**Background**

Many people in small flats want the daily dust gone but will not pay for a robot that needs an app or a set-up. We want a small battery robot that sweeps, vacuums and wipes hard floors. It is used indoors on one level. The maker is a small-appliance moulder with a hand assembly line.

**Goals**

- Collect dust, hair, fluff and grit over a path at least 190 mm wide, and wipe at least 120 mm of it in the same pass.
- Leave no more than 10 mm unswept beside a wall.
- Travel at 0.15 to 0.2 m/s, and get away from walls and furniture unaided.
- Run for 1.2 hours on a charge, at 3.7 V and up to 5 W.
- Hold 400 ml, with up to 50 g of dirt. Emptying it and changing the wiping surface take no tools.
- Start and stop with one control.

**Constraints**

- Body within 260 mm across; soft parts may stand out past it. Height within 70 mm, to pass under furniture. Mass under 650 g.
- Withstand a 20 N bump on the front, a 50 N thumb on the control and a 100 N hand on the top.
- Recharge within 10 hours from a 5 V adaptor, whose lead ends in a 3.5 x 1.35 mm barrel plug.
- Protect the battery and its leads against overcharge, deep discharge and short circuit. A jammed motor must switch off, and nothing may start when the charging lead is pulled out.
- Volume: 200,000 a year. Factory cost: 8 US dollars, battery included.
- No mould may have more than two side slides. Assembly must need no adjustment or matching of pieces.

The designer's answer:

## From a wall bump to a drive

**1. Load cases.** At the mass limit, a bump at 0.2 m/s carries 0.5 x 0.65 x 0.2² = 13 mJ, which a force rising to 20 N absorbs in 1.3 mm. The driven wheels stand 72 mm ahead of the centre and the idlers 57 mm behind it. A 50 N thumb on the button, 56 mm ahead, therefore puts 50 x 113/129 = 44 N on the driven wheels. A 100 N hand 25 mm behind the centre puts 75 N on the idlers.

**2. One motor drives and steers.** Two separately driven wheels would steer well, but they need a second motor and gearbox, bump switches and a controller. If each motor drew 0.4 A beside a 0.7 A fan, the total would be 5.6 W, over the limit. Instead, both wheels sit fast on one axle in a carrier that can turn endlessly about a vertical shaft. That shaft drives the axle through bevel gears. When a wall stops the robot, the same torque turns the carrier until the wheels find a free heading. The cost aim settles this choice.

**3. The carrier must not swing too early.** The tyres run 15.9 mm from the swivel axis. With about 2 N on them and a friction of 0.5, scrub resists 16 N mm. Each newton of travel resistance loads the shaft with 14 x 24/16 = 21 N mm, so the carrier swings at about 0.8 N. Wiper and scraper drag must stay below that; it has to be measured, and blade or film thinned if it is higher.

**4. Reduction.** Four stages, 12:36, 12:38, 12:34 and 12:48, give 107.7:1. From 8,500 rpm the shaft turns at 79 rpm and the 28 mm wheels at 118 rpm, or 0.17 m/s. Module 0.5 keeps the gearbox small. Every mesh pairs acetal with nylon, which wears less than a plastic on itself.

**5. Weight stays off the gears.** The carrier bears on a ring 18.2 mm across. Its 14.7 mm sleeve has 0.15 mm of play, so it tilts by about 0.6 degrees at most. The sleeve's housing also pilots the gearbox, which puts gears and swivel on one axis without adjustment.

## Getting dirt into a 70 mm high machine

**6. Brushes on belts.** Two 86 mm brushes stand 65 mm either side of the centre and sweep 2 x (65 + 43) = 216 mm. A pair of equal gears makes them turn inwards at the front. Square belts drive them at about 130 rpm and slip when a brush catches. Separate brush motors would add cost and current.

**7. The fan wraps round its motor.** Air carries the dirt through a mouth 60 mm wide and 9 to 12 mm deep and a chimney into the bin, then goes on through a filter and the fan and leaves at the back. The motor stands upright, and the 60 mm impeller's back plate domes over it, so the vanes start at 29 mm. An impeller wholly above the motor would start at 38.2 mm and lift the filter by 9.2 mm. Even with only 3.4 mm left between filter and bin cover, the lid would then stand at 66.7 mm and the button, 3.9 mm higher, at 70.6 mm, over the limit.

**8. The bin fills what is left.** It is deep in front and steps over mouth and fan. A walled bay guides it and keeps hands and dirt from cell, belts and leads. A 1.5 mm funnel finds the soft mouth. The lid unsnaps and the bin lifts out.

**9. A dry wiper on a film spring.** A water tank would take bin space and add seals. A 136 mm felt cloth hangs on polyester film, 130 x 0.2 mm, held by hook-and-loop pads. The tail's rate is 3 x 4,500 x (130 x 0.2³/12)/28³ = 0.05 N/mm. Ten degrees of preset give about 0.25 N, too little to unload the wheels.

## Power, touch and hands

**10. Cell and board.** The run needs 5 x 1.2 = 6 Wh. An 18650 cell of 1,800 mAh gives 6.7 Wh; an AA-sized cell of 800 mAh would give 3 Wh. The 18650 comes with its own protection board, so its leads are protected too. One circuit board carries the charger, touch switch and motor switches. It cuts off a motor jammed for about a second, stops both when the cell is down to 3.4 V, and holds both off during charging.

**11. Loads go down to the base.** The button rests on the deck, which has two props beside it. A hand on the lid presses through pads onto the bin. If the 3.4 mm pillar under the bin's cover took all 100 N, the stress would be 11 MPa. A separate front band takes the bumps; after about 0.6 mm its wall meets the base's rim. A scuffed band can be changed without a new shell.

**12. What each axis needs and gets**

- Swivel shaft: 16 N mm to swing the carrier and about 27 N mm with both belts slipping make 43 N mm. That is just over the rated 41, for as long as the belts slip, and well under the peak of 130.
- Axle: 0.8 N x 14 mm = 11 N mm before the swing; it gets 27 rated while the brushes run free.
- Brushes: the belts slip at an estimated 8 N mm, still to be tested.
- Fan: 1.2 N mm rated at 9,000 rpm, or 1.1 W; the motor takes 0.7 A.
- Idlers: free on 2 mm steel pins.

## Making 200,000 a year

- Shell, band, lid, base, fan housing and grille: ABS, injection moulded, mostly 1.4 to 1.8 mm thick and drafted.
- Gearbox and carrier: moulded acetal, because shafts run in them directly.
- Gears: moulded acetal or nylon. Gate stubs lie clear of thrust faces, where they would take up the end play.
- Bin, impeller, hubs and idlers: moulded polypropylene. The brush hubs' tuft holes are drilled.
- Mouth and scraper: moulded thermoplastic elastomer. Tyres: pressed rubber.
- Shafts and axle: cold-headed steel, which wastes less than turning. Collars and shoulders set the place of each gear pressed onto them.
- Belt grooves and most snap barbs take two slides. The base needs none: its idler catches are formed through windows in the roof.
- Cloth, filter, film, gasket and cushion: die-cut.
- Bought: two brushed size 130 motors, cell, charging socket, plugs, belts, bristle tufts, pins and screws.

## Assembly and service

1. Clip in the idlers; clamp mouth and scraper.
2. Press the gears onto their shafts, fill and close the gearbox, and screw it to the base.
3. Add the pulley gears; from below, fit carrier, bevel gear, wheeled axle and cap.
4. Fit spindles, pulleys and belts, then fan, cell and board.
5. Fit grille and charging socket. Plug in the leads and lay them in forks clear of the belts; none crosses the swivel.
6. Join band and button to the shell; close it with six screws from below.
7. Add bin, lid, brushes and wiper. All four come off without tools.

## Check against the brief

- Path 216 mm (at least 190), wiped width 136 mm (at least 120), wall strip 115 - 108 = 7 mm (at most 10): met.
- Dust, hair and fluff: to be tested. Grit: missed. An estimated 1.5 l/s through about 660 mm² is only 2.3 m/s. Mouth and chimney must be narrowed front to back until tests show it lifting, though hair may clog them; the mouth's width must still span the 2 x (65 - 43) = 44 mm between the brushes.
- Speed: 0.17 m/s at 3.7 V, and by the sums just within the lower limit at the end of a charge, but missed on a full cell. The motor draws 0.4 A of the 1.3 A it takes when stalled, so its load uses up 3.7 x 0.4/1.3 = 1.1 V and speed follows the other 2.6 V, down to about 0.17 x (2.8 - 1.1)/2.6 = 0.11 m/s at the cell's own cut-off; a speed regulator would add cost. The board therefore stops the motors at about 1.1 + 2.6 x 0.15/0.17 = 3.4 V. That is to be tested. A full cell gives 0.174 x (4.2 - 1.14)/2.56 = 0.208 m/s, 4% over the upper limit, until it is down to 1.14 + 2.56 x 0.2/0.174 = 4.1 V; how long that takes is to be tested too. The board must limit the drive motor to that voltage. Getting free unaided: to be tested.
- Run time: 6.7 Wh/5 W = 1.3 h, but only if the cell is emptied. Working draw is 1.1 A x 3.7 V = 4.1 W, or 4.9 Wh in 1.2 h; whether the cell gives that before it falls to 3.4 V is to be tested.
- Bin: room met on estimate, 419 ml of the 400 ml asked; whether it holds that much dirt is to be tested. With bin and shell 6 mm lower it would miss, at about 370 ml less the 35 ml that filter, chimney and finger wells take. The 6 mm bring 14 ml each: 370 - 35 + 84 = 419 ml. The chimney ends 33 mm above the floor and must be raised if dirt drops back down it before the bin holds 400 ml. The 50 g load: to be tested.
- Emptying and wiper change without tools, one control: met.
- Body 230 mm of 260, height 67.4 mm of 70: met; bristles reach 13 mm past the rim.
- Mass: met on estimate, about 575 g of 650.
- Bump, thumb and hand loads: to be tested.
- Charging: 1.8 Ah/0.3 A = 6 h plus the final taper; to be tested. The socket fits the plug.
- Battery protection, jam cut-off and no start on unplugging: provided for, to be tested.
- Volume: open until cycle times, mould cavities and the hand line's pace are worked out. Slide limit: two at most, met. Assembly without adjustment: met. Like plugs could be swapped and feed the cell past its charger, so the four have 2, 3, 4 and 5 poles. The charging lead's is the widest and fits only its own socket; if a smaller plug is forced into a wider socket, a wider plug is left over.
- Cost: not costed. One motor for wheels and brushes, no wall sensors, moulded gears and headed shafts serve it.

The robot cannot sense stairs and could fall on someone. Floor sensors all round must stop it before an edge; their places have to be worked out. There it will wait to be carried off, since it turns only when something blocks it.

Accepted weak spots: its path is random, and its idlers have no springs.

The narrower mouth, the drive motor's voltage limit and the floor sensors are not in the model yet. Next:

1. Draw the sensors; release waits for them.
2. Settle the mouth and the voltage limit and test the motor stop, which release needs too.
3. Cost it all, sensors included.

design.py (build123d, millimetres) builds the pieces and their assembly, and ends with product, the parts list, where each made piece names the folder of its shop programs. Its other words: bodies: what moves as one, the first standing still; joins: how the copies of a body hold; joints: a tree, each at 0 in the pose drawn; couples: gears, screws, belts and cables; followers: pushed along until they touch; rolls: how it runs on the floor; springs: their two ends; cables: drawn only; order: each copy with the way it comes from, and how far; show: about six seconds of the product at work; along: threaded on before the wire is fixed; pushed: stays until it is moved on; in_place: wound, tied or threaded where it sits; limbs: a latch, tab or flap that bends as part of its piece; yearly: how many are made in a year; spec: the ratings, loads, sizes and flows of such a product; turn: leaves its place by turning; drives: what moves each axis; tools: tool points with their payload. Part 1 of 3:

FILE: design.py
"""Sweeping, sucking and wiping robot. The front is -y; heights are taken from the floor."""

import functools
from math import acos, asin, atan, atan2, cos, degrees, dist, hypot, pi, radians, sin, tan

from build123d import *


# Moulding
WALL, THIN = 1.8, 1.4
DRAFT, FINE_DRAFT = 1.0, 0.6
PLAY, PRESS, LEAD = 0.2, 0.05, 0.3  # on the diameter of running and pressed bores; lead-in chamfers
SMALL_SCREW, SMALL_PILOT, SMALL_HOLE, SMALL_BOSS = 2.3, 1.8, 2.6, 4.6
LARGE_SCREW, LARGE_PILOT, LARGE_HOLE, LARGE_BOSS = 2.6, 2.05, 2.9, 5.2

# Top shell, front band, lid and button
SKIRT_R, SKIRT_Z, SHOULDER_Z = 114.8, 18.5, 62.3
DECK_R, DECK_Z = 110.5, 66
DISH_TOP_R, DISH_R, DISH_Z = 97, 93.5, 63.5
GROOVE_R, GROOVE_Z = 102.5, 58
BAND_R, BAND_TOP_R, BAND_IN_R, BAND_Z, BAND_SHOULDER_Z = 115, 111.2, 106, 64.5, 61.5
NOTCH, BAND_END = 5, 6
NOTCH_R, NOTCH_TOP_R, NOTCH_SHOULDER_Z, NOTCH_Z = 111.8, 109, 60.3, 63  # the sunk floor of the notches
BUTTON = (0, -56)
TONGUE_TOP_R, TONGUE_R = 25, 28
RING_D, RING_H, FACE_D, FACE_T = 39, 1.4, 31, 1
RING_HOLE, RING_CATCH_Z, RING_KEY = 35, 58.5, 3
LID_FRONT, LID_HALF, LID_FLARE, LID_R, LID_CORNER, LID_HAUNCH = -40.5, 65.5, 10.5, 90, 7, 38
LID_GAP, LID_Z = 0.5, DISH_Z - WALL
FINGER_W, FINGER_END, FINGER_Z = 19, 103.5, 58.5
TAB_X, TAB_W, HOOK_ANGLES, HOOK_W, HOOK_Z, BARB = 48, 10, (68, 112), 8, 52.5, 0.6
LID_STOP_X, LID_STOP_H = 37, 0.7
LEDGE_Z = LID_Z - 0.1  # play for tabs and catches, against which the bin's gasket lifts the lid
BAND_SCREW_R, BAND_SCREW_ANGLES = 97, (-18, -90, -162)
GRILLE_HALF, GRILLE_Z, JACK_X, JACK_Y, JACK_Z = 42, 45, 31, 107, 32

BASE_R, BASE_Z, BASE_FILLET, RIM_Z = 112.5, 7, 10, 22
FLOOR_Z = BASE_Z + WALL
CASE_SCREWS, CASE_Z = [(s * x, y) for x, y in ((34, -90.5), (103, 14), (58, 82)) for s in (1, -1)], 40
SWIVEL, WELL_D, WELL_Z = (0, -72), 55, 31.5
BRUSHES, RECESS_D, RECESS_Z, TOWER_Z = [(65, -55), (-65, -55)], 36, 15, 46.3
IDLERS, IDLER_D, IDLER_W = [(65, 57), (-65, 57)], 24, 10
IDLER_PIN, IDLER_PIN_L, IDLER_Z = 2, 24, IDLER_D / 2
CATCH_X, CATCH_ROOF, CATCH_CREST, CATCH_BARB = (9.15, 11.55), 18.5, IDLER_Z - 0.85, 0.3
MOUTH_HALF, MOUTH_BACK, MOUTH_FRONT, MOUTH_LOW_Z, THROAT_FRONT = 30, -13, -25, 3, -19.5
SOFT = 1.2  # wall of the mouth, and the scraper's flange
SCRAPER_Y, SCRAPER_HALF, BLADE_T, BLADE_RAKE, BLADE_LOW = -9.4, 36, 0.6, 35, 0.3
CLAMP_SCREWS, CLAMP_Z = [(x, -3.5) for x in (-27, 0, 27)], 13.5
CELL, CELL_D, CELL_L, CELL_Z = (-87, -35), 18.8, 69, 19.6  # 18650 cell, sleeved with its protection board
CELL_SEAT_D, CELL_SEAT_L = 19.2, 70
STRAP_Y, STRAP_HALF, STRAP_Z = -17, 13, 24
CUSHION_Y, CUSHION_W, CUSHION_L, CUSHION_T = -23, 10, 16, 2
STRAP_SCREWS = [(CELL[0] + s * STRAP_HALF, STRAP_Y) for s in (1, -1)]
CLIPS, CLIP_Z = [(38, -41, 0), (-38, -41, 0), (74, 0, 90), (80, 30, 90)], 24.5
DECK_PROPS = [(32, -48), (-32, -48)]

# Mop: a leaf of film hangs on the pads, 3.8 clear of the floor, and its sprung tail trails the cloth
PADS, PAD_W, PAD_L, PAD_T = [(50, 8), (-50, 8)], 25, 16, 1.5
MOP_W, MOP_L, MOP_T, MOP_CORNER, MOP_REACH = 136, 29, 1.5, 5, 30
LEAF_W, LEAF_T, LEAF_KNEE, LEAF_TAIL, LEAF_BEND, LEAF_CORNER = 130, 0.2, 17.5, 28, 15, 3
LEAF_FREE = 10  # degrees of preload: 0.25 N on the floor, and 0.05 N more for each mm that it is lifted
LEAF_Z = BASE_Z - 2 * PAD_T - LEAF_T
MOP_SLOPE = degrees(asin((LEAF_Z - MOP_T) / MOP_REACH))

# Motors of size 130, to the FA-130 outline
MOTOR_D, MOTOR_FLAT, MOTOR_L, MOTOR_SHAFT, MOTOR_NOSE, MOTOR_TAIL = 20.1, 15.1, 25, 9.4, 1.7, 2.3
NOSE_D, TAIL_D, ROTOR_L, NOSE_SEAT = 6.15, 10, 38, 6.25
TERMINAL_X, TERMINAL_Z = 4.5, -23

# Gearbox, about the swivel's axis
MODULE, BACKLASH, SHIFT = 0.5, 0.06, 0.3
PINION_TEETH, CROWN_TEETH, SECOND_TEETH, THIRD_TEETH, OUTPUT_TEETH, PULLEY_TEETH = 12, 36, 38, 34, 48, 24
PIN_D, SHAFT_D, STEM_D = 2, 3, 4
CLOSER = 0.06  # shafts stand this much closer, as the gears part by the play of their bores
BOX_FLOOR, BOX_SPLIT, BOX_ROOF, BOX_TOP = 33, 38.5, 43.8, 45.3
GEAR_LOW, GEAR_HIGH, LEVELS, GEAR_W, BEVEL_W = 33.4, 43.4, (33.5, 36.7, 39.9), 2.6, 2.4
OUTPUT_LOW = LEVELS[2] - 0.3
WEB_SUNK, GATE_R, GATE_WELL_D, GATE_WELL = 0.6, 4.8, 2.4, 0.3  # gate stubs lie sunk, clear of the thrust faces
MOTOR_X, CRADLE_END, CRADLE_LOW = -40, -58, BOX_SPLIT - (MOTOR_FLAT + PLAY) / 2
BOX_SCREWS, MOTOR_SCREWS = [(18, 2), (-7, 17), (12, -21)], [(-47, -14.6), (-47, 14.6)]
PULLEY_Z, BELT_Z, BELT, SMALL_PULLEY, LARGE_PULLEY = 45.6, 50.4, 1.4, 8, 21

# Swivel drive
WHEEL_D, WHEEL_W, WHEEL_X, HUB_D, TREADS = 28, 9, 11.7, 22, 24
AXLE_Z = WHEEL_D / 2
SWIVEL_MODULE, SWIVEL_TEETH, AXLE_TEETH, SWIVEL_FACE = 0.7, 24, 16, 3
CARRIER_D, CARRIER_HALF, CARRIER_Z, SLEEVE_D, CAP_SCREW_Y = 34, 11.2, 24.5, 7.6, 13
SLEEVE_PLAY, SLEEVE_TOP, PILOT_D, THRUST_R = 0.15, OUTPUT_LOW - 0.3, 11, (7.7, 9.1)
SHAFT_LOW, AXLE_FRONT, AXLE_COLLAR_D, AXLE_COLLAR_L, STUB_D, STUB_L = 17, 3.2, 4.5, 1.7, 2.5, 6.8
AXLE_GATE_R, RELIEF = 4.2, 0.2  # the ring of the axle gear's gates, and the groove that faces it

BRUSH_D, BRUSH_HUB_D, BRUSH_LOW, BRUSH_HIGH, TUFTS, BRUSH_PHASES = 86, 25, 2.2, 12, 6, (32, 30)
TUFT_D, TUFT_Z, TUFT_DIP, TUFT_BEND, TUFT_DEPTH = 2.5, 5.9, 13, 4, 5  # the floor bends the bristles up by TUFT_BEND degrees
HEX, HEX_Z, HUB_CATCH_Z, PRONG_GAP, PRONG_BARB = 6.5, 2.8, 4.6, 2.8, 3
JOURNALS, SPINDLE_TOP, SPINDLE_FLAT = (7.6, 5.6), 50.5, 4.4
COLLAR_LOW = RECESS_Z - 0.2 - THIN

# Fan, about its own axis
FAN = (0, 56)
FAN_MOTOR_Z = FLOOR_Z + MOTOR_TAIL + MOTOR_L
IMPELLER_D, VANES, IMPELLER_LOW, IMPELLER_HIGH = 60, 14, 29, 39
SPIRAL_R, SPIRAL_STEP, DUCT_END = 33, 2.5, 52
VOLUTE_LOW, VOLUTE_TOP, EYE_R, COLLAR_Z = 26.5, 40, 19, 47.2
HUB_ROOM = 6.4  # opening in the grille over the impeller's hub and its gate stub
FAN_SCREWS, FAN_POST_Z = [(39.5, -9), (-44, -9), (29, 28), (-34, 33)], 30
GASKET_T, GASKET_R = 4, (21.5, 26.5)  # soft polyurethane foam, 4 kPa when squeezed to 2.8

# Dust bin
BIN_INSET, BIN_TOP, BIN_BACK, SHELF_Z, STEP_Z, CHIMNEY_Z = 4.6, 59.8, 40.5, 44.2, 18.5, 33
FILTER_L, FILTER_W, FILTER_Z, FILTER_T = 80, 49, 49.4, 1
PILLAR = (0, 17.5)
BIN_GATE, BIN_GATE_ROOM, BIN_GATE_SUNK = (0, 10), 6, 0.6  # the stub under the bin's floor lies in a pocket of the base
LIP_H, LATCH_Y, LATCH_W, LATCH_Z = 4, 10, 10, BIN_TOP - 1.4
BIN_CORNER, FUNNEL, THROAT_Z = 24, 1.5, STEP_Z + 2.4
FAN_BAY, FAN_BAY_R = (FAN[0] - SPIRAL_STEP, FAN[1]), SPIRAL_R + 6.5

# The bin's bay: a sleeve hangs from the deck and meets a curb on the base
BAY_WALL, BAY_GAP, BAY_DRAFT, BAY_SHELF_Z = 1.0, 1.3, 1.5, SHELF_Z - 0.4
CURB_Z, CURB_BACK, CURB_DRAFT = SKIRT_Z - 0.3, BIN_BACK + 0.4, 2.5

# Board, about the button's axis
BOARD_Z, BOARD_T = 47, 1.6
BOARD_OUTLINE = [(-24, 16), (-24, -10), (-12, -20), (12, -20), (24, -10), (24, 16)]
BOARD_SCREWS = [(18, 2), (-18, 2)]
SOCKETS, SOCKET_Y, SOCKET_PITCH = {"cell": (-13.5, 3), "drive": (-5, 2), "fan": (4, 4), "charge": (16, 5)}, 9.75, 2  # JST PH, each with its own number of poles, so that no plugs can be swapped
WIRE_D, BEND, LANE_Z, LANE_PITCH = 1.3, 6.2, 17.8, 1.4  # 26 AWG leads, one above the other in the forks
SPRING_D, SPRING_WIRE = 8, 0.4
SPRING_L = DECK_Z + RING_H - FACE_T - WALL - BOARD_Z - BOARD_T


def lean(height, angle=DRAFT):
    return height * tan(radians(angle))


def polar(r, angle, about=(0, 0)):
    return (about[0] + r * cos(radians(angle)), about[1] + r * sin(radians(angle)))


def moved(points, by):
    return [(x + by[0], y + by[1]) for x, y in points]


def bearing(a, b):
    return degrees(atan2(b[1] - a[1], b[0] - a[0]))


def apart(teeth, mate=PINION_TEETH):
    return MODULE * (teeth + mate) / 2 - CLOSER


# Shafts of the gearbox, from the centre distances of their gears
THIRD = polar(apart(OUTPUT_TEETH), -90 - degrees(asin(apart(PULLEY_TEETH, PULLEY_TEETH) / 2 / apart(OUTPUT_TEETH))))
TWIN = (-THIRD[0], THIRD[1])
CROWN = (-24, 0)
SPAN = dist(CROWN, THIRD)
SECOND = polar(apart(SECOND_TEETH), bearing(CROWN, THIRD) - degrees(acos((SPAN**2 + apart(SECOND_TEETH) ** 2 - apart(THIRD_TEETH) ** 2) / (2 * SPAN * apart(SECOND_TEETH)))), CROWN)


# Features that many pieces share
def profile(points, plane=Plane.XY):
    """A polygon; a third number at a corner is its radius."""
    with BuildSketch() as s:
        Polygon(*[p[:2] for p in points], align=None)
        for x, y, radius in (p for p in points if len(p) > 2):
            fillet(s.vertices().sort_by_distance((x, y, 0))[0], radius)
    return plane * s.sketch


def slab(x0, x1, y0, y1, radius=0):
    with BuildSketch() as s:
        with Locations(((x0 + x1) / 2, (y0 + y1) / 2)):
            RectangleRounded(abs(x1 - x0), abs(y1 - y0), radius) if radius else Rectangle(abs(x1 - x0), abs(y1 - y0))
    return s.sketch


def slot(length, width, at=(0, 0), angle=0):
    with BuildSketch() as s:
        with Locations(at):
            SlotOverall(length, width, rotation=angle)
    return s.sketch


def disc(r):
    with BuildSketch() as s:
        Circle(r)
    return Rot(Z=-90) * s.sketch


def flatted(d, across, angle=0):
    """A round with two flats."""
    with BuildSketch() as s:
        Circle(d / 2)
        Rectangle(d + 1, across, rotation=angle, mode=Mode.INTERSECT)
    return s.sketch


def turned(points, at=((0, 0),), mode=Mode.ADD, arc=360, middle=(180,)):
    """Revolves a section (radius, height) about upright axes; an arc of it lies about each angle of middle."""
    solid = revolve(profile(points, Plane.XZ), Axis.Z, arc, mode=Mode.PRIVATE)
    add([Pos(*p) * Rot(Z=a - arc / 2) * solid for p in at for a in middle], mode=mode)


def prism(sketches, z0, z1, draft=DRAFT, mode=Mode.ADD):
    """Extrudes a sketch, or a list of them, from z0 up or down to z1, narrowing by the draft."""
    faces = [f for sketch in (sketches if isinstance(sketches, list) else [sketches]) for f in sketch.faces()]
    solids = [extrude(f if f.normal_at().Z > 0 else -f, abs(z1 - z0), taper=draft, mode=Mode.PRIVATE) for f in faces]
    add([Pos(Z=z0) * (s if s.center().Z * (z1 - z0) > 0 else s.mirror(Plane.XY)) for s in solids], mode=mode)


def posts(at, d, z0, z1, draft=FINE_DRAFT, mode=Mode.ADD):
    """Round posts or cored holes that rise or hang from z0, of diameter d at their tip z1."""
    turned([(0, z0), (d / 2 + lean(abs(z1 - z0), draft), z0), (d / 2, z1), (0, z1)], at, mode)


def holes(at, d, z0, z1, draft=0.0, mode=Mode.SUBTRACT):
    """Holes of mean diameter d from their mouth z0, which has a lead-in, to z1."""
    way, taper = (1 if z1 > z0 else -1), lean(abs(z1 - z0), draft) / 2
    turned([(0, z0), (d / 2 + taper + LEAD, z0), (d / 2 + taper, z0 + way * LEAD), (d / 2 - taper, z1), (0, z1)], at, mode)


def fingers(points, width, angles, at=(0, 0)):
    """Hooks or short walls of a section (radius, height) that hang at angles about an upright axis, with drafted sides."""
    heights = [p[1] for p in points]
    with BuildPart(mode=Mode.PRIVATE) as one:
        turned(points, arc=90, middle=(0,))
        prism(slab(0, BAND_R, -width / 2, width / 2), max(heights) + 0.1, min(heights) - 0.1, mode=Mode.INTERSECT)
    add([Pos(*at) * Rot(Z=angle) * one.part for angle in angles])


def lid_outline(inset, blend=0, corner=0):
    """The lid's outline, which its rebate and the bin follow."""
    front, half = LID_FRONT + inset, LID_HALF + lean(inset, LID_FLARE) - inset / cos(radians(LID_FLARE))
    with BuildSketch() as s:
        Polygon((-half, front), (half, front), (half + lean(2 * LID_R, LID_FLARE), front + 2 * LID_R), (-half - lean(2 * LID_R, LID_FLARE), front + 2 * LID_R), align=None)
        add(disc(LID_R - inset), mode=Mode.INTERSECT)
        fillet([v for v in s.vertices() if v.Y > 0], LID_HAUNCH - inset)
        fillet([v for v in s.vertices() if v.Y < 0], max(LID_CORNER - inset, blend, corner))
        add(Pos(*BUTTON) * disc(TONGUE_R + LID_GAP + 0.2 + inset), mode=Mode.SUBTRACT)
        if blend:
            fillet([v for v in s.vertices() if abs(v.Y - front) < 0.01 and abs(v.X) < TONGUE_R + 5], blend)
    return s.sketch


# Top shell
def tongue_outline(r, z):
    with BuildSketch() as s:
        with BuildLine():
            Polyline((-r, BUTTON[1]), (-r, -DISH_TOP_R - 0.5), (r, -DISH_TOP_R - 0.5), (r, BUTTON[1]))
            ThreePointArc((r, BUTTON[1]), (0, BUTTON[1] + r), (-r, BUTTON[1]))
        make_face()
    return Pos(Z=z) * s.sketch


def band_room(t):
    """What the band and its groove take from the front half of the shell."""
    with BuildPart() as p:
        prism(slab(-130, 130, -130, t), DECK_Z + 1, BASE_Z, FINE_DRAFT)
        turned([(0, 0), (GROOVE_R - t + lean(DECK_Z), 0), (GROOVE_R - t, DECK_Z - 0.7), (GROOVE_R - t - 1.7, DECK_Z + 1), (0, DECK_Z + 1)], mode=Mode.SUBTRACT, middle=(270,))
        # A step of the shell fills each notch to 3 under the skin
        with BuildPart(mode=Mode.SUBTRACT):
            turned([(0, 0), (NOTCH_R - t + lean(NOTCH_SHOULDER_Z), 0), (NOTCH_R - t, NOTCH_SHOULDER_Z - 0.4 * t), (NOTCH_TOP_R - 0.4 * t, NOTCH_Z - t), (0, NOTCH_Z - t)], middle=(270,))
            prism(slab(-130, 130, t + 0.3 - NOTCH, 10), BASE_Z - 1, DECK_Z, FINE_DRAFT, Mode.INTERSECT)
    return p.part


@functools.cache
def shell_body(t):
    """The shell's outside (t = 0), or the room under a wall t."""
    low, top_r = SKIRT_Z - t, SKIRT_R - lean(SHOULDER_Z - SKIRT_Z)
    with BuildPart() as p:
        turned([(0, low), (SKIRT_R - t, low), (top_r - t, SHOULDER_Z - 0.4 * t, 1.5), (DECK_R - 0.4 * t, DECK_Z - t, 1.5), (DISH_TOP_R + 0.3 * t, DECK_Z - t, 1.5), (DISH_R + 0.3 * t, DISH_Z - t, 1.5), (0, DISH_Z - t)], middle=(90,))
        loft([tongue_outline(TONGUE_R - 0.4 * t, DISH_Z - t), tongue_outline(TONGUE_TOP_R - 0.4 * t, DECK_Z - t)], ruled=True)
        add(band_room(t), mode=Mode.SUBTRACT)
        prism(lid_outline(-LID_GAP - t), DISH_Z + 0.01, LEDGE_Z - t, 0, Mode.SUBTRACT)
        prism(slab(-FINGER_W / 2 - t, FINGER_W / 2 + t, LID_R - 3.2 - t, FINGER_END + t, 3 + t), DECK_Z, FINGER_Z - t, 10, Mode.SUBTRACT)
    return p.part


@functools.cache
def bay_body(t):
    """The room of the bin's bay (t = 0), or its outside with a wall t: deep in front, shallow over fan and idlers."""
    with BuildPart() as p:
        prism(lid_outline(BIN_INSET - BAY_GAP - t, 4 + t), LID_Z, SKIRT_Z, BAY_DRAFT)
        prism(slab(-100, 100, CURB_BACK + 0.3 + t, 100), SKIRT_Z - 1, BAY_SHELF_Z - t, FINE_DRAFT, Mode.SUBTRACT)
    return p.part


def lid_windows():
    """Openings in the rebate for the lid's tabs and catches."""
    low = FINGER_Z + 0.5
    with BuildPart() as p:
        prism([slab(x - TAB_W / 2 - 0.5, x + TAB_W / 2 + 0.5, LID_FRONT - 5, LID_FRONT + 5) for x in (TAB_X, -TAB_X)], low, LID_Z, 0)
        turned([(LID_R - 4, low), (LID_R + LID_GAP, low), (LID_R + LID_GAP, DISH_Z), (LID_R - 4, DISH_Z)], arc=degrees((HOOK_W + 2) / LID_R), middle=HOOK_ANGLES)
    return p.part


@functools.cache
def make_top_shell():
    band_bosses = [polar(BAND_SCREW_R, a) for a in BAND_SCREW_ANGLES]
    with BuildPart() as p:
        add(shell_body(0))
        with BuildPart(mode=Mode.SUBTRACT):
            add(shell_body(WALL))
            # Screw bosses
            posts(CASE_SCREWS, LARGE_BOSS, DECK_Z, CASE_Z, mode=Mode.SUBTRACT)
            posts(band_bosses, SMALL_BOSS, DECK_Z, GROOVE_Z, mode=Mode.SUBTRACT)
            # The bay's sleeve, with ribs that shut the leads into their forks
            add(bay_body(BAY_WALL), mode=Mode.SUBTRACT)
            prism([Pos(x, y) * Rot(Z=angle) * slab(-0.85, 0.85, -1.8, 6) for x, y, angle in CLIPS], DISH_Z - 1, CLIP_Z + 0.3, 0.55, Mode.SUBTRACT)
        add(bay_body(0), mode=Mode.SUBTRACT)
        posts([FAN_BAY], 2 * FAN_BAY_R + 1.4, BASE_Z, BAY_SHELF_Z, mode=Mode.SUBTRACT)
        posts(moved(FAN_SCREWS, FAN), 7.6, VOLUTE_TOP + 2, BAY_SHELF_Z, mode=Mode.SUBTRACT)
        # The front skirt ends on the groove's floor; the walls behind the notches stand on the base's rim
        with BuildPart(mode=Mode.SUBTRACT):
            prism(slab(-110, 110, -110, -2 * NOTCH), BASE_Z, GROOVE_Z)
            posts([(0, 0)], 2 * (GROOVE_R - WALL - 0.5), BASE_Z, DECK_Z, 0, Mode.SUBTRACT)
        with BuildPart(mode=Mode.SUBTRACT):
            posts([(0, 0)], 2 * (SKIRT_R - WALL - 0.15), BASE_Z, RIM_Z)
            posts([(0, 0)], 2 * LID_R, BASE_Z, RIM_Z, 0, Mode.SUBTRACT)
        # Notch for the exhaust grille
        prism(slab(-GRILLE_HALF - 0.7, GRILLE_HALF + 0.7, LID_R + 10, 120), SKIRT_Z - 1, GRILLE_Z + 0.2, mode=Mode.SUBTRACT)
        add(lid_windows(), mode=Mode.SUBTRACT)
        # Two stops low in the seam keep the lid back in its catches
        prism([slab(x - 2, x + 2, LID_FRONT - 1.5, LID_FRONT - 0.1) for x in (LID_STOP_X, -LID_STOP_X)], LEDGE_Z, LID_Z + LID_STOP_H, 0)
        # Catch walls for the lid and the light ring
        fingers([(LID_R + LID_GAP + 0.15, HOOK_Z), (LID_R + LID_GAP + 1.35, HOOK_Z), (LID_R + LID_GAP + 1.45, LID_Z + 0.5), (LID_R + LID_GAP + 0.05, LID_Z + 0.5)], HOOK_W + 1, HOOK_ANGLES)
        holes([BUTTON], RING_HOLE, DECK_Z, DECK_Z - WALL - 0.5)
        prism(Pos(*BUTTON) * slab(-RING_KEY / 2 - 0.15, RING_KEY / 2 + 0.15, -RING_HOLE / 2 - 0.9, 0), DECK_Z, DECK_Z - WALL, 0, Mode.SUBTRACT)
        fingers([(RING_HOLE / 2 + 0.1, RING_CATCH_Z), (RING_HOLE / 2 + 1.2, RING_CATCH_Z), (RING_HOLE / 2 + 1.3, DECK_Z - 1), (RING_HOLE / 2 + 0.03, DECK_Z - 1)], HOOK_W + 2, (0, 180), BUTTON)
        holes(CASE_SCREWS, LARGE_PILOT - 0.14, CASE_Z, DECK_Z - WALL, FINE_DRAFT)
        holes(band_bosses, SMALL_PILOT, GROOVE_Z, DISH_Z + 0.4, FINE_DRAFT)
    return p.part


@functools.cache
def band_body(t):
    """The band's outside (t = 0), or the room under a wall t."""
    low, top_r, inside = SKIRT_Z - t, BAND_R - lean(BAND_SHOULDER_Z - SKIRT_Z), GROOVE_R - WALL - t
    with BuildPart() as p:
        turned([(inside, low), (BAND_R - t, low), (top_r - t, BAND_SHOULDER_Z - 0.4 * t, 1.5), (BAND_TOP_R - 0.4 * t, BAND_Z - t, 1.5), (BAND_IN_R + t, BAND_Z - t, 0.6), (BAND_IN_R - 0.2 + t, GROOVE_Z - t), (inside, GROOVE_Z - t)], arc=180, middle=(270,))
        # The groove is bridged at both ends
        sweep_end = degrees((NOTCH + BAND_END) / GROOVE_R)
        turned([(GROOVE_R + 0.6, GROOVE_Z - 1), (BAND_IN_R + 0.5, GROOVE_Z - 1), (BAND_IN_R + 0.5, DISH_Z), (GROOVE_R + 0.7, DISH_Z)] if not t else [(GROOVE_R + 1.9, GROOVE_Z - 3), (BAND_IN_R + 3, GROOVE_Z - 3), (BAND_IN_R + 3, DISH_Z - t), (GROOVE_R + 2, DISH_Z - t)], arc=sweep_end - t / 2, middle=(-(sweep_end - t / 2) / 2, 180 + (sweep_end - t / 2) / 2))
        prism(slab(-130, 130, -NOTCH - t - 0.2, 10), DECK_Z if not t else DECK_Z + 0.01, BASE_Z, FINE_DRAFT, Mode.SUBTRACT)
    return p.part


@functools.cache
def make_front_band():
    with BuildPart() as p:
        add(band_body(0))
        add(band_body(WALL), mode=Mode.SUBTRACT)
        # The end walls clear the base's rim and the shell's walls behind the notches
        posts([(0, 0)], 2 * (BAND_R - WALL - 0.15), BASE_Z, RIM_Z + 0.3, mode=Mode.SUBTRACT)
        with BuildPart(mode=Mode.SUBTRACT):
            posts([(0, 0)], 2 * GROOVE_R + 1.2, BASE_Z, GROOVE_Z, 1.2)
            prism(slab(-130, 130, -130, -2 * NOTCH - 1.5), BASE_Z, DECK_Z, 0, Mode.SUBTRACT)
        # Lugs under the shell's bosses
        for angle in BAND_SCREW_ANGLES:
            prism(slot(12, 6.4, polar(BAND_SCREW_R + 2.8, angle), angle), GROOVE_Z - WALL, GROOVE_Z, 0)
        holes([polar(BAND_SCREW_R, a) for a in BAND_SCREW_ANGLES], SMALL_HOLE, GROOVE_Z - WALL, GROOVE_Z)
    return p.part


@functools.cache
def make_lid():
    with BuildPart() as p:
        prism(lid_outline(0), LID_Z, DISH_Z)
        # Two tabs under the deck in front, two catches behind, and pads that hold the bin down
        for x in (TAB_X, -TAB_X):
            tab = [(LID_FRONT + 1.5, LID_Z), (LID_FRONT + 1.4, LID_Z - 1.6), (LID_FRONT - 3, LID_Z - 1.6), (LID_FRONT - 4, LID_Z - 1), (LID_FRONT - 3.4, LID_Z - 0.05), (LID_FRONT, LID_Z - 0.05), (LID_FRONT, LID_Z)]
            extrude(profile(tab, Plane.YZ.offset(x)), TAB_W / 2, both=True)
        tip = LID_R + LID_GAP + 0.15 + BARB
        fingers([(LID_R - 1.2, LID_Z), (LID_R - 0.9, HOOK_Z - 2.8), (LID_R + 0.1, HOOK_Z - 2.8), (tip, HOOK_Z - 1), (tip, HOOK_Z - 0.6), (LID_R + LID_GAP + 0.1, HOOK_Z - 0.03), (LID_R + 0.1, HOOK_Z + 0.4), (LID_R, LID_Z)], HOOK_W, HOOK_ANGLES)
        posts([(0, -12), PILLAR, (50, 55), (-50, 55), (0, 78)], 8, LID_Z, BIN_TOP + THIN, 30)
    return p.part


@functools.cache
def make_light_ring():
    top, r = DECK_Z + RING_H, RING_HOLE / 2 - 0.15
    under = top - FACE_T - WALL
    with BuildPart() as p:
        turned([(0, under), (r - THIN, under), (r - THIN + 0.1, DECK_Z - 2.5), (r - 0.3, DECK_Z - 2.5), (r, DECK_Z - 2), (r, DECK_Z), (RING_D / 2, DECK_Z), (RING_D / 2, DECK_Z + 1), (RING_D / 2 - 2, top, 2), (FACE_D / 2 + 0.3, top), (FACE_D / 2 + 0.15, top - FACE_T), (0, top - FACE_T)])
        # A key that keeps the two snap hooks under their catches, and a spigot for the touch spring
        prism(slab(-RING_KEY / 2, RING_KEY / 2, -r - 0.85, -r + 0.7), DECK_Z, DECK_Z - 2, 2)
        catch = RING_CATCH_Z - 0.15
        prism([slab(way * 10, way * RING_D, -HOOK_W / 2 - 1, HOOK_W / 2 + 1) for way in (1, -1)], under, catch, 0, Mode.SUBTRACT)
        fingers([(r - 1.05, catch - 1.55), (r - 0.1, catch - 1.55), (r + 0.65, catch - 0.35), (r + 0.65, catch), (r - 0.05, catch), (r - 0.05, under + 0.3), (r - 1.2, under + 0.3)], HOOK_W - 1, (0, 180))
        turned([(2.4, under), (2.5, under - 1.5), (3.2, under - 1.5), (SPRING_D / 2 - SPRING_WIRE - 0.1, under)])
    return p.part


def make_button_face():
    with BuildPart() as p:
        Cylinder(FACE_D / 2, FACE_T, align=(Align.CENTER, Align.CENTER, Align.MIN))
    return p.part


def make_touch_spring():
    with BuildPart() as p:
        turned([(SPRING_D / 2 - SPRING_WIRE, 0), (SPRING_D / 2, 0), (SPRING_D / 2, SPRING_L), (SPRING_D / 2 - SPRING_WIRE, SPRING_L)])
    return p.part


GRILLE_R = SKIRT_R - lean(GRILLE_Z - SKIRT_Z) + 0.1
GRILLE_FLANGE_R = GRILLE_R - WALL - 0.25


@functools.cache
def make_exhaust_grille():
    with BuildPart() as p:
        turned([(GRILLE_R - WALL, SKIRT_Z), (GRILLE_R, SKIRT_Z), (GRILLE_R, GRILLE_Z), (GRILLE_R - WALL, GRILLE_Z)], arc=60, middle=(90,))
        turned([(GRILLE_FLANGE_R, RIM_Z), (GRILLE_R - WALL, RIM_Z), (GRILLE_R - WALL, GRILLE_Z - 1), (GRILLE_FLANGE_R, GRILLE_Z - 1)], arc=60, middle=(90,))
        prism(slab(-GRILLE_HALF, GRILLE_HALF, 0, 130), 0, DECK_Z, 0, Mode.INTERSECT)
        # Flanges behind the skirt stand on the base's rim
        with BuildPart():
            turned([(GRILLE_FLANGE_R - THIN, RIM_Z), (GRILLE_FLANGE_R, RIM_Z), (GRILLE_FLANGE_R, GRILLE_Z - 1), (GRILLE_FLANGE_R - THIN, GRILLE_Z - 1)], arc=60, middle=(90,))
            prism(slab(-GRILLE_HALF - 4, GRILLE_HALF + 4, 0, 130), 0, DECK_Z, 0, Mode.INTERSECT)
            prism(slab(-GRILLE_HALF + 2, GRILLE_HALF - 2, 0, 130), 0, DECK_Z, 0, Mode.SUBTRACT)
        # Sunk seat for the charging socket
        seat = Plane((JACK_X, JACK_Y, JACK_Z), z_dir=(0, 1, 0))
        with BuildPart():
            with Locations(seat):
                with Locations((0, 0, -WALL)):
                    Cone(6.2, 6.4, 10, align=(Align.CENTER, Align.CENTER, Align.MIN))
            posts([(0, 0)], 2 * GRILLE_R - WALL, 0, DECK_Z, 0, Mode.INTERSECT)
        with Locations(seat):
            Cone(4.6, 4.8, 10, align=(Align.CENTER, Align.CENTER, Align.MIN), mode=Mode.SUBTRACT)
            Cylinder(3.1, 10, mode=Mode.SUBTRACT)
        with BuildSketch(Plane.XZ.offset(-100)):
            with Locations(*[(x, z) for x in range(-36, 21, 4) for z in (28.5, 37.5)]):
                SlotOverall(7.4, 2.2, rotation=90)
        extrude(amount=-20, mode=Mode.SUBTRACT)
    return p.part


# Base
def mouth_outline(t, front=MOUTH_FRONT, half=MOUTH_HALF, bow=3):
    with BuildSketch() as s:
        with BuildLine():
            Polyline((half + t, front + bow - t), (half + t, MOUTH_BACK + t), (-half - t, MOUTH_BACK + t), (-half - t, front + bow - t))
            ThreePointArc((-half - t, front + bow - t), (0, front - t), (half + t, front + bow - t))
        make_face()
        fillet(s.vertices(), 1.5 + t)
    return s.sketch


def throat_outline(t):
    return mouth_outline(t, THROAT_FRONT, MOUTH_HALF - 2, 0.5)


def idler_dome(t):
    """The pocket over an idler (t = 0), or its dome with a wall t."""
    half, top, low = IDLER_D / 2 + 1.5 + t, IDLER_D + 1.5 + t, BASE_Z + t - 1
    with BuildPart() as p:
        extrude(profile([(-half - 0.3, low), (half + 0.3, low), (half, top, 12.5 + t), (-half, top, 12.5 + t)], Plane.YZ), IDLER_W, both=True)
        prism(slab(-IDLER_W / 2 - 1.2 - t, IDLER_W / 2 + 1.2 + t, -20, 20), low, top + 1, mode=Mode.INTERSECT)
    return p.part


CATCHES = [Pos(*at) * Rot(Z=angle) for at in IDLERS for angle in (0, 180)]


@functools.cache
def catch_block():
    """Two fingers that hang beside an end of an idler's pin, before the slot parts them."""
    with BuildPart() as p:
        prism(slab(*CATCH_X, -2.2, 2.2), CATCH_ROOF + SOFT, IDLER_Z - 2.4, FINE_DRAFT)
    return p.part


def pin_slot(side, length):
    """A slot along an idler's pin; side: half of its section (half width, height)."""
    with BuildPart() as p:
        extrude(profile([*side, *[(-u, z) for u, z in side[::-1]]], Plane.YZ), length, both=True)
    return p.part


def curb_outline(t):
    """Round the bin's foot, t further out than the curb's root."""
    with BuildSketch() as s:
        add(lid_outline(BIN_INSET - t, corner=BIN_CORNER + t))
        add(slab(-TONGUE_R - 5, TONGUE_R + 5, LID_FRONT + BIN_INSET - t, 0))
        add(slab(-100, 100, LID_FRONT, CURB_BACK + t), mode=Mode.INTERSECT)
    return s.sketch


@functools.cache
def make_base():
    box_bosses, board_posts, fan_posts = moved(BOX_SCREWS, SWIVEL), moved(BOARD_SCREWS, BUTTON), moved(FAN_SCREWS, FAN)
    root, pin_r = FLOOR_Z - 0.5, IDLER_PIN / 2
    with BuildPart() as p:
        # What stands near the wall: screw towers with a cup for the shell's boss, gussets, brush domes, the grille's props
        posts(CASE_SCREWS, 8.4, root, CASE_Z + 1.5)
        prism([Rot(Z=angle) * slab(BASE_R - 6, BASE_R + 2, -0.65, 0.65) for angle in range(15, 360, 30)], root, RIM_Z - 1, FINE_DRAFT)
        posts(BRUSHES, RECESS_D + 2 * WALL, root, RECESS_Z + WALL, 2)
        posts([SWIVEL], WELL_D + 2 * WALL, root, WELL_Z, DRAFT)
        prism([Rot(Z=angle) * slab(GRILLE_FLANGE_R - THIN - 9, GRILLE_FLANGE_R - THIN, -0.9, 0.9) for angle in (67, 113)], root, JACK_Z + 2, FINE_DRAFT)
        turned([(0, BASE_Z + 0.9), (BASE_R - 1, BASE_Z + 0.9, BASE_FILLET - 0.9), (BASE_R - 1, DECK_Z), (0, DECK_Z)], mode=Mode.INTERSECT)
        # Tray
        turned([(0, BASE_Z), (BASE_R - lean(RIM_Z - BASE_Z), BASE_Z, BASE_FILLET), (BASE_R, RIM_Z), (BASE_R - WALL, RIM_Z), (BASE_R - WALL - lean(RIM_Z - FLOOR_Z), FLOOR_Z, BASE_FILLET - WALL), (0, FLOOR_Z)], middle=(90,))
        posts(CASE_SCREWS, 5.6, 0, CASE_Z - WALL, mode=Mode.SUBTRACT)
        holes(CASE_SCREWS, LARGE_BOSS + PLAY, CASE_Z + 1.5, CASE_Z)
        holes(CASE_SCREWS, LARGE_HOLE, CASE_Z, CASE_Z - WALL)
        # Wheel well with the swivel's thrust ring and its bearing, which rises into the gearbox as its pilot; bosses for gearbox and board
        posts([SWIVEL], WELL_D, 0, WELL_Z - WALL, DRAFT, Mode.SUBTRACT)
        posts([SWIVEL], PILOT_D, WELL_Z - WALL, CARRIER_Z + 0.3)
        posts([SWIVEL], PILOT_D, WELL_Z, SLEEVE_TOP)
        holes([SWIVEL], SLEEVE_D + SLEEVE_PLAY, CARRIER_Z + 0.3, SLEEVE_TOP, FINE_DRAFT)
        turned([(THRUST_R[0] - 0.1, WELL_Z - WALL), (THRUST_R[0], CARRIER_Z), (THRUST_R[1], CARRIER_Z), (THRUST_R[1] + 0.1, WELL_Z - WALL)], [SWIVEL])
        posts(box_bosses, SMALL_BOSS, WELL_Z, BOX_SPLIT - THIN)
        holes(box_bosses, SMALL_PILOT, BOX_SPLIT - THIN, WELL_Z - 0.5, FINE_DRAFT)
        posts(board_posts, SMALL_BOSS, WELL_Z, BOARD_Z)
        holes(board_posts, SMALL_PILOT - 0.1, BOARD_Z, WELL_Z + 1, FINE_DRAFT)
        # Brush recesses and bearing towers
        posts(BRUSHES, RECESS_D, 0, RECESS_Z, 2, Mode.SUBTRACT)
        posts(BRUSHES, JOURNALS[0] + 2.8, RECESS_Z + WALL, TOWER_Z, DRAFT)
        low, high = (JOURNALS[0] + PLAY) / 2, (JOURNALS[1] + PLAY) / 2
        turned([(0, RECESS_Z), (low + LEAD + 0.04, RECESS_Z), (low + 0.04, RECESS_Z + LEAD), (low - 0.3, TOWER_Z - 3.5), (high, TOWER_Z - 2.8), (high, TOWER_Z), (0, TOWER_Z)], BRUSHES, Mode.SUBTRACT)
        # The curb leads the bin's foot in; behind, it rises to the fan housing
        with BuildPart():
            prism(curb_outline(THIN), root, CURB_Z, FINE_DRAFT)
            prism(curb_outline(lean(CURB_Z - FLOOR_Z, CURB_DRAFT)), CURB_Z, root, CURB_DRAFT, Mode.SUBTRACT)
        prism(slab(FAN_BAY[0] - FAN_BAY_R + 3, FAN_BAY[0] + FAN_BAY_R - 3, CURB_BACK - 0.1, CURB_BACK + THIN + 0.1), root, VOLUTE_LOW - 0.3, FINE_DRAFT)
        posts([BIN_GATE], BIN_GATE_ROOM, FLOOR_Z, FLOOR_Z - BIN_GATE_SUNK, 45, Mode.SUBTRACT)
        # Idler domes: the pin bears in open slots of their walls
        dome_half, pocket_end = IDLER_W / 2 + 1.2 + WALL, IDLER_PIN_L / 2 + 0.65
        for x, y in IDLERS:
            add(Pos(x, y) * idler_dome(WALL))
            prism(slab(x - pocket_end - THIN, x + pocket_end + THIN, y - 4.8, y + 4.8), root, CATCH_ROOF + SOFT)
            add(Pos(x, y) * idler_dome(0), mode=Mode.SUBTRACT)
            add(Pos(x, y) * pin_slot([(pin_r + 0.4, BASE_Z - 1), (pin_r + 0.03, IDLER_Z - 0.2), (pin_r + 0.03, IDLER_Z + pin_r)], dome_half + 0.5), mode=Mode.SUBTRACT)
        # Its ends snap between fingers that hang free in pockets; a window in the roof opens over their barbs
        throat = pin_r - CATCH_BARB
        gap = pin_slot([(pin_r + 0.45, IDLER_Z - 2.7), (throat, CATCH_CREST - 0.3), (throat, CATCH_CREST), (pin_r + 0.05, IDLER_Z - 0.3), (pin_r + 0.16, CATCH_ROOF + WALL)], IDLER_PIN_L)
        prism([at * slab(dome_half, pocket_end, -3.4, 3.4) for at in CATCHES], BASE_Z - 1, CATCH_ROOF, FINE_DRAFT, Mode.SUBTRACT)
        add([at * catch_block() for at in CATCHES])
        add([at * (catch_block() & gap) for at in CATCHES], mode=Mode.SUBTRACT)
        # Slots for mouth and scraper, the clamp's bosses, and vents
        prism(mouth_outline(SOFT + 0.15), BASE_Z, FLOOR_Z, 0, Mode.SUBTRACT)
        prism(slab(-SCRAPER_HALF - 0.2, SCRAPER_HALF + 0.2, SCRAPER_Y - 0.15, SCRAPER_Y + SOFT + 0.15), BASE_Z, FLOOR_Z, 0, Mode.SUBTRACT)
        posts(CLAMP_SCREWS, SMALL_BOSS, root, CLAMP_Z)
        holes(CLAMP_SCREWS, SMALL_PILOT, CLAMP_Z, root, FINE_DRAFT)
        prism([slab(x - 2.5, x + 2.5, 91, 100, 1) for x in (-15, -5, 5, 15)], BASE_Z, FLOOR_Z, 0, Mode.SUBTRACT)
        # Seat of the fan's motor, open under its tail bearing, and the fan's posts
        posts([FAN], 13, root, FLOOR_Z + MOTOR_TAIL)
        holes([FAN], TAIL_D + PLAY, FLOOR_Z + MOTOR_TAIL, BASE_Z, FINE_DRAFT)
        posts(fan_posts, LARGE_BOSS, root, FAN_POST_Z)
        holes(fan_posts, LARGE_PILOT - 0.12, FAN_POST_Z, FLOOR_Z + 1, FINE_DRAFT)
        # The cell's far end lies on a saddle, and the near saddle only guides it; ribbed end stops and strap bosses
        for y, relief in ((STRAP_Y + 8, 0.5), (CELL[1] + CELL_L - 8, 0)):
            with BuildPart():
                prism(slab(CELL[0] - 9.5, CELL[0] + 9.5, y - 0.65, y + 0.65), root, CELL_Z - 4.5, FINE_DRAFT)
                with Locations((CELL[0], y, CELL_Z + (CELL_SEAT_D - CELL_D) / 2 - relief)):
                    Cylinder(CELL_SEAT_D / 2, 10, rotation=(90, 0, 0), mode=Mode.SUBTRACT)
        stops = [(CELL[1] + CELL_L / 2 + way * (CELL_SEAT_L / 2 + 0.65), way) for way in (1, -1)]
        prism([slab(CELL[0] - 5, CELL[0] + 5, y - 0.65, y + 0.65) for y, _ in stops], root, CELL_Z - 2.5, FINE_DRAFT)
        prism([slab(CELL[0] - 0.65, CELL[0] + 0.65, y, y + way * 5) for y, way in stops], root, CELL_Z - 2.6, FINE_DRAFT)
        posts(STRAP_SCREWS, SMALL_BOSS, root, STRAP_Z)
        holes(STRAP_SCREWS, SMALL_PILOT - 0.1, STRAP_Z, FLOOR_Z + 1, FINE_DRAFT)
        # Cross-shaped props under the deck take a thumb on the button
        for x, y in ((3, 1.05), (1.05, 3)):
            prism([Pos(*at) * slab(-x, x, -y, y) for at in DECK_PROPS], root, DISH_Z - WALL, FINE_DRAFT)
        # Forks that keep the leads from the belts
        prism([Pos(x, y) * Rot(Z=angle) * slab(-2, 2, side * 0.8, side * 2.4) for x, y, angle in CLIPS for side in (1, -1)], root, CLIP_Z, FINE_DRAFT)
    return p.part


@functools.cache
def make_idler():
    r, half = IDLER_D / 2, IDLER_W / 2
    side = [(IDLER_PIN / 2 + PLAY / 2, 2.8), (IDLER_PIN / 2 + 0.4, half + 0.7), (2.5, half + 0.7), (2.7, 0.8), (r - 2.3, 0.8), (r - 2.1, half), (r - 0.7, half), (r - 0.1, 2)]
    with BuildPart() as p:
        turned([*side, (r, 0), *[(x, -z) for x, z in side[::-1]]])
        for way in (1, -1):
            posts([polar(r, angle) for angle in range(9, 360, 18)], 1.3, way * (half + 1), way * 1.2, 2, Mode.SUBTRACT)
    return p.part


@functools.cache
def make_suction_mouth():
    flange, neck, top = FLOOR_Z + SOFT, STEP_Z - 1, THROAT_Z + 0.8  # its chamfered, tapered end wedges into the bin's throat
    with BuildPart() as p:
        prism(mouth_outline(SOFT), FLOOR_Z, MOUTH_LOW_Z)
        prism(slab(-MOUTH_HALF - 5, MOUTH_HALF + 5, MOUTH_FRONT - 4, MOUTH_BACK + 3.2, 2), FLOOR_Z, flange, 0)
        loft([Pos(Z=flange) * mouth_outline(SOFT - 0.2), Pos(Z=neck) * throat_outline(SOFT - 0.4), Pos(Z=THROAT_Z) * throat_outline(0.5), Pos(Z=top) * throat_outline(0.05)], ruled=True)
        loft([Pos(Z=MOUTH_LOW_Z) * mouth_outline(0), Pos(Z=flange) * mouth_outline(-0.2), Pos(Z=neck) * throat_outline(-0.4), Pos(Z=top) * throat_outline(-0.6)], ruled=True, mode=Mode.SUBTRACT)
    return p.part


@functools.cache
def make_scraper():  # its thin blade trails, and folds back over a tile's edge
    knee = BASE_Z - 0.4
    front, wide = SCRAPER_Y + 0.05, BLADE_T / cos(radians(BLADE_RAKE))
    tip = front + lean(knee - BLADE_LOW, BLADE_RAKE)
    blade = [(SCRAPER_Y, FLOOR_Z), (front, knee), (tip, BLADE_LOW), (tip + wide, BLADE_LOW), (SCRAPER_Y + SOFT - 0.05, knee - 0.5), (SCRAPER_Y + SOFT, FLOOR_Z)]
    with BuildPart() as p:
        extrude(profile(blade, Plane.YZ), SCRAPER_HALF + 1, both=True)
        prism(slab(-SCRAPER_HALF, SCRAPER_HALF, -20, 20), FLOOR_Z, 0, 1.5, Mode.INTERSECT)
        prism(slab(-SCRAPER_HALF, SCRAPER_HALF, SCRAPER_Y, 1), FLOOR_Z, FLOOR_Z + SOFT, 0)
        holes(CLAMP_SCREWS, SMALL_BOSS + 0.3, FLOOR_Z, FLOOR_Z + SOFT)
    return p.part


@functools.cache
def make_clamp_strip():
    low, y = FLOOR_Z + SOFT - 0.15, CLAMP_SCREWS[0][1]  # it squeezes both soft flanges
    with BuildPart() as p:
        prism(slab(-SCRAPER_HALF - 1, SCRAPER_HALF + 1, MOUTH_FRONT - 5, 2, 3), low, low + WALL, 0)
        prism(slab(-33, 33, y - 4.4, y + 4.4, 3), low, CLAMP_Z + THIN)
        prism(slab(-31.5, 31.5, y - 2.9, y + 2.9, 1.5), low, CLAMP_Z, mode=Mode.SUBTRACT)
        prism(mouth_outline(SOFT), low, low + WALL, 0, Mode.SUBTRACT)
        holes(CLAMP_SCREWS, SMALL_HOLE, CLAMP_Z + THIN, CLAMP_Z)
    return p.part


def make_mop_cloth():
    with BuildPart() as p:
        prism(slab(-MOP_W / 2, MOP_W / 2, -MOP_L / 2, MOP_L / 2, MOP_CORNER), 0, MOP_T, 0)
    return p.part


def leaf_line(t):
    """The leaf's section t above its underside: level under the pads, then over the knee and down the tail."""
    knee = (LEAF_KNEE + lean(t, MOP_SLOPE / 2), LEAF_Z + t)
    return [(0, LEAF_Z + t), (*knee, LEAF_BEND + t), polar(LEAF_TAIL + lean(t, MOP_SLOPE / 2), -MOP_SLOPE, knee)]


def make_mop_leaf():
    with BuildPart() as p:
        extrude(profile(leaf_line(0) + leaf_line(LEAF_T)[::-1], Plane.YZ), LEAF_W / 2, both=True)
        fillet([e for e in p.edges() if abs(e.length - LEAF_T) < 0.001], LEAF_CORNER)
    return p.part


ARCH_Z = CELL_Z - (CELL_SEAT_D - CELL_D) / 2


@functools.cache
def make_cell_strap():
    r = CELL_SEAT_D / 2
    with BuildPart() as p:
        prism(slot(2 * STRAP_HALF + 7, 7), STRAP_Z, STRAP_Z + WALL, 0)
        with BuildPart():
            with Locations((0, 0, ARCH_Z)):
                Cylinder(r + THIN, 10, rotation=(90, 0, 0))
            prism(slab(-20, 20, -3.5, 3.5), STRAP_Z + WALL, DECK_Z / 1.5, mode=Mode.INTERSECT)
        with Locations((0, 0, ARCH_Z)):
            Cylinder(r, 10, rotation=(90, 0, 0), mode=Mode.SUBTRACT)
        holes([(STRAP_HALF, 0), (-STRAP_HALF, 0)], SMALL_HOLE, STRAP_Z + WALL, STRAP_Z)
    return p.part


def make_cell_cushion():  # presses the cell up into its strap, and so its far end down onto the saddle
    with BuildPart() as p:
        prism(slab(-CUSHION_W / 2, CUSHION_W / 2, -CUSHION_L / 2, CUSHION_L / 2, 1), 0, CUSHION_T, 0)
    return p.part


# Gears
def flank(teeth, module, shift):
    """Radius and half tooth angle at the root, the base circle, the middle and the tip of a 20 degree involute."""
    pressure, pitch = radians(20), module * teeth / 2
    base, root, tip = pitch * cos(pressure), pitch + module * (shift - 1.25), pitch + module * (shift + 1)
    involute = lambda a: tan(a) - a
    half = lambda r: (pi / 2 + 2 * shift * tan(pressure) - BACKLASH / module) / teeth + involute(pressure) - involute(acos(min(base / r, 1)))
    start = base if base > root + 0.1 else root
    return [(r, degrees(half(r))) for r in (root, start, 0.6 * start + 0.4 * tip, tip)]


def toothed(teeth, side):
    """The outline of a wheel with such flanks, one tooth on +x."""
    root, start, _, tip = side
    with BuildLine() as tooth:
        for way in (-1, 1):
            foot, *involute = [polar(r, way * angle) for r, angle in side]
            if start != root:
                Line(foot, involute[0])
            ThreePointArc(*involute)
        Line(polar(tip[0], -tip[1]), polar(*tip))
        ThreePointArc(polar(*root), polar(root[0], 180 / teeth), polar(root[0], 360 / teeth - root[1]))
    return Face(Wire([Rot(Z=360 * k / teeth) * edge for k in range(teeth) for edge in tooth.edges()]))


@functools.cache
def spur(teeth, shift):
    return toothed(teeth, flank(teeth, MODULE, shift))


def bevel_teeth(teeth, mate, module, shift, z0, z1):
    """The teeth of a bevel gear between two heights above its apex; their form is that of the back cone's spur gear."""
    cone, length = atan(teeth / mate), module * hypot(teeth, mate) / 2
    side = [(tan(cone + atan((r - length * tan(cone)) / length)), angle / cos(cone)) for r, angle in flank(teeth / cos(cone), module, shift)]
    loft([Pos(Z=z) * toothed(teeth, [(slope * z, angle) for slope, angle in side]) for z in (z0, z1)], ruled=True)

@functools.cache
def make_motor_pinion():  # pressed on flush with the shaft's end
    back = MODULE * CROWN_TEETH / 2
    with BuildPart() as p:
        bevel_teeth(PINION_TEETH, CROWN_TEETH, MODULE, SHIFT, back - BEVEL_W, back)
        posts([(0, 0)], 4.8, back, back + 3)
        holes([(0, 0)], PIN_D - PRESS, back + 3, back - BEVEL_W)
    return p.part


@functools.cache
def make_crown_gear():
    r, back = MODULE * CROWN_TEETH / 2, GEAR_HIGH - BOX_SPLIT
    with BuildPart() as p:
        bevel_teeth(CROWN_TEETH, PINION_TEETH, MODULE, -SHIFT, 1.5, back - 1.1)
        turned([(r - BEVEL_W, 1), (r + 0.1, 1), (r + 0.1, back), (0, back), (0, back - 1.5), (r - BEVEL_W - 0.1, back - 1.5)], mode=Mode.INTERSECT)
        posts([(0, 0)], 2 * r + 0.2, back - 1.1, back - 0.2, 0)
        posts([(0, 0)], 4.6, back - 0.2, back, 0)
        posts([(0, 0)], 7.5, back - 1.5, LEVELS[1] - BOX_SPLIT)
        prism(spur(PINION_TEETH, SHIFT), GEAR_LOW - BOX_SPLIT, LEVELS[1] - BOX_SPLIT, 0)
        holes([(0, 0)], PIN_D + PLAY, GEAR_LOW - BOX_SPLIT, back)
        posts([polar(GATE_R, angle) for angle in (0, 120, 240)], GATE_WELL_D, back - 0.2, back - 0.2 - GATE_WELL, 30, Mode.SUBTRACT)
    return p.part


def gear_wheel(teeth, z, hub):
    """A spur wheel from height z, cored to a web on both faces."""
    prism(spur(teeth, -SHIFT), z, z + GEAR_W, 0)
    rim = MODULE * teeth / 2 - 2.1
    for face, way in ((z, 1), (z + GEAR_W, -1)):
        turned([(hub, face), (rim, face), (rim - 0.2, face + way * WEB_SUNK), (hub + 0.2, face + way * WEB_SUNK)], mode=Mode.SUBTRACT)


@functools.cache
def make_second_gear():
    with BuildPart() as p:
        gear_wheel(SECOND_TEETH, LEVELS[0], 4)
        prism(spur(PINION_TEETH, SHIFT), LEVELS[0] + GEAR_W, LEVELS[2] - 0.2, 0)
        posts([(0, 0)], 4.2, LEVELS[2] - 0.2, GEAR_HIGH)
        posts([(0, 0)], 4.6, LEVELS[0], GEAR_LOW, 0)
        holes([(0, 0)], PIN_D + PLAY, GEAR_LOW, GEAR_HIGH)
    return p.part


@functools.cache
def make_third_gear():
    with BuildPart() as p:
        gear_wheel(THIRD_TEETH, LEVELS[1], 4)
        prism(spur(PINION_TEETH, SHIFT), LEVELS[1] + GEAR_W, GEAR_HIGH, 0)
        holes([(0, 0)], PIN_D - PRESS, GEAR_HIGH, LEVELS[1])
    return p.part


@functools.cache
def make_output_gear():
    with BuildPart() as p:
        gear_wheel(OUTPUT_TEETH, LEVELS[2], 3.4)
        posts([(0, 0)], PILOT_D - 0.6, LEVELS[2] + 0.7, OUTPUT_LOW, 0)  # it hangs on the base's pilot when the robot is lifted
        posts([(0, 0)], 6, LEVELS[2] + GEAR_W, GEAR_HIGH)
        holes([(0, 0)], SHAFT_D - PRESS, OUTPUT_LOW, GEAR_HIGH)
    return p.part


PULLEY_LOW, PULLEY_TOP = BELT_Z - 2.2, BELT_Z + 2.2


def grooved(d, inner):
    """The section of a pulley for the square belt."""
    r, half = d / 2, BELT / 2 + 0.1
    return [(inner, PULLEY_LOW), (r + 1.3, PULLEY_LOW), (r + 1.3, BELT_Z - half - 0.5), (r, BELT_Z - half), (r, BELT_Z + half), (r + 1.3, BELT_Z + half + 0.5), (r + 1.3, PULLEY_TOP), (inner, PULLEY_TOP)]


def pulley_gear(bore):
    with BuildPart() as p:
        prism(spur(PULLEY_TEETH, 0), PULLEY_Z, PULLEY_LOW, 0)
        turned(grooved(SMALL_PULLEY, 0))
        turned([(2.2, PULLEY_Z), (3.9, PULLEY_Z), (3.5, PULLEY_Z + 2), (2.3, PULLEY_Z + 2)], mode=Mode.SUBTRACT)
        holes([(0, 0)], bore, PULLEY_Z, PULLEY_TOP)
    return p.part


@functools.cache
def make_pulley_gear():
    return pulley_gear(PIN_D - PRESS)


@functools.cache
def make_twin_gear():
    return pulley_gear(PIN_D + PLAY)


SWIVEL_BACK, AXLE_BACK = CARRIER_Z - WALL - AXLE_Z - 0.2, CARRIER_HALF - WALL - 0.2


@functools.cache
def make_swivel_gear():
    r, inner = SWIVEL_MODULE * SWIVEL_TEETH / 2 + 0.3, SWIVEL_MODULE * SWIVEL_TEETH / 2 - SWIVEL_FACE + 0.2
    with BuildPart() as p:
        bevel_teeth(SWIVEL_TEETH, AXLE_TEETH, SWIVEL_MODULE, -0.15, 3, SWIVEL_BACK - 1.5)
        turned([(inner, 2), (r, 2), (r, SWIVEL_BACK), (0, SWIVEL_BACK), (0, SWIVEL_BACK - 2.2), (inner - 0.8, SWIVEL_BACK - 2.2)], mode=Mode.INTERSECT)
        posts([(0, 0)], 2 * r, SWIVEL_BACK - 1.5, SWIVEL_BACK - 0.5, 0)
        posts([(0, 0)], 6.5, SWIVEL_BACK - 0.5, SWIVEL_BACK, 0)
        posts([(0, 0)], 6, SWIVEL_BACK - 2.2, SHAFT_LOW - AXLE_Z)
        holes([(0, 0)], SHAFT_D - PRESS, SWIVEL_BACK, SHAFT_LOW - AXLE_Z)
    return p.part


@functools.cache
def make_axle_gear():
    back = SWIVEL_MODULE * SWIVEL_TEETH / 2
    with BuildPart() as p:
        bevel_teeth(AXLE_TEETH, SWIVEL_TEETH, SWIVEL_MODULE, 0.15, back - SWIVEL_FACE + 0.3, back)
        posts([(0, 0)], SWIVEL_MODULE * AXLE_TEETH + 1.4, 0, back, 0, Mode.INTERSECT)
        posts([(0, 0)], 6, back, AXLE_BACK, 0)
        posts([(0, 0)], 5.2, back - SWIVEL_FACE + 0.3, AXLE_FRONT)
        holes([(0, 0)], SHAFT_D - PRESS, AXLE_FRONT, AXLE_BACK)
    return p.part


# Shafts
# They are knurled where a gear or wheel is pressed on, and drawn plain
def shaft_section(d, z0, z1):
    return [(0, z0), (d / 2 - LEAD, z0), (d / 2, z0 + LEAD), (d / 2, z1 - LEAD), (d / 2 - LEAD, z1), (0, z1)]


def stepped(section, d, z0, z1):
    """A shaft's section with a collar of diameter d; its roots lie within the lead-ins of the hubs that stop on it."""
    r, k = max(p[0] for p in section), sum(p[1] < z0 for p in section)
    return [*section[:k], (r, z0 - 0.2), (r + 0.2, z0), (d / 2, z0), (d / 2, z1), (r + 0.2, z1), (r, z1 + 0.2), *section[k:]]


# Each gear is pressed against a collar, and each wheel until the axle's thinner end bottoms in it
PULLEY_SHAFT = stepped(shaft_section(PIN_D, WELL_Z + 0.2, PULLEY_TOP), SHAFT_D, GEAR_HIGH, PULLEY_Z)
SWIVEL_SHAFT = stepped(shaft_section(SHAFT_D, SHAFT_LOW, BOX_TOP), STEM_D, AXLE_Z + SWIVEL_BACK, OUTPUT_LOW)
AXLE_END = [(SHAFT_D / 2, WHEEL_X - 0.3), (STUB_D / 2, WHEEL_X + 0.15), *shaft_section(STUB_D, 0, WHEEL_X + STUB_L)[3:]]
AXLE_BLANK = [*[(r, -z) for r, z in AXLE_END[::-1]], *AXLE_END]
AXLE = stepped(AXLE_BLANK, AXLE_COLLAR_D, AXLE_FRONT - AXLE_COLLAR_L, AXLE_FRONT)
TWIN_PIN = [*shaft_section(PIN_D, BOX_SPLIT + 2, PULLEY_TOP)[:3], (PIN_D / 2, PULLEY_TOP + 0.2), (1.9, PULLEY_TOP + 0.2), (1.9, PULLEY_TOP + 0.9), (1.6, PULLEY_TOP + 1.2), (0, PULLEY_TOP + 1.2)]


def round_piece(section):
    with BuildPart() as p:
        turned(section)
    return p.part


def make_pulley_shaft():
    return round_piece(PULLEY_SHAFT)


def make_swivel_shaft():
    return round_piece(SWIVEL_SHAFT)


def make_axle():
    return round_piece(AXLE)
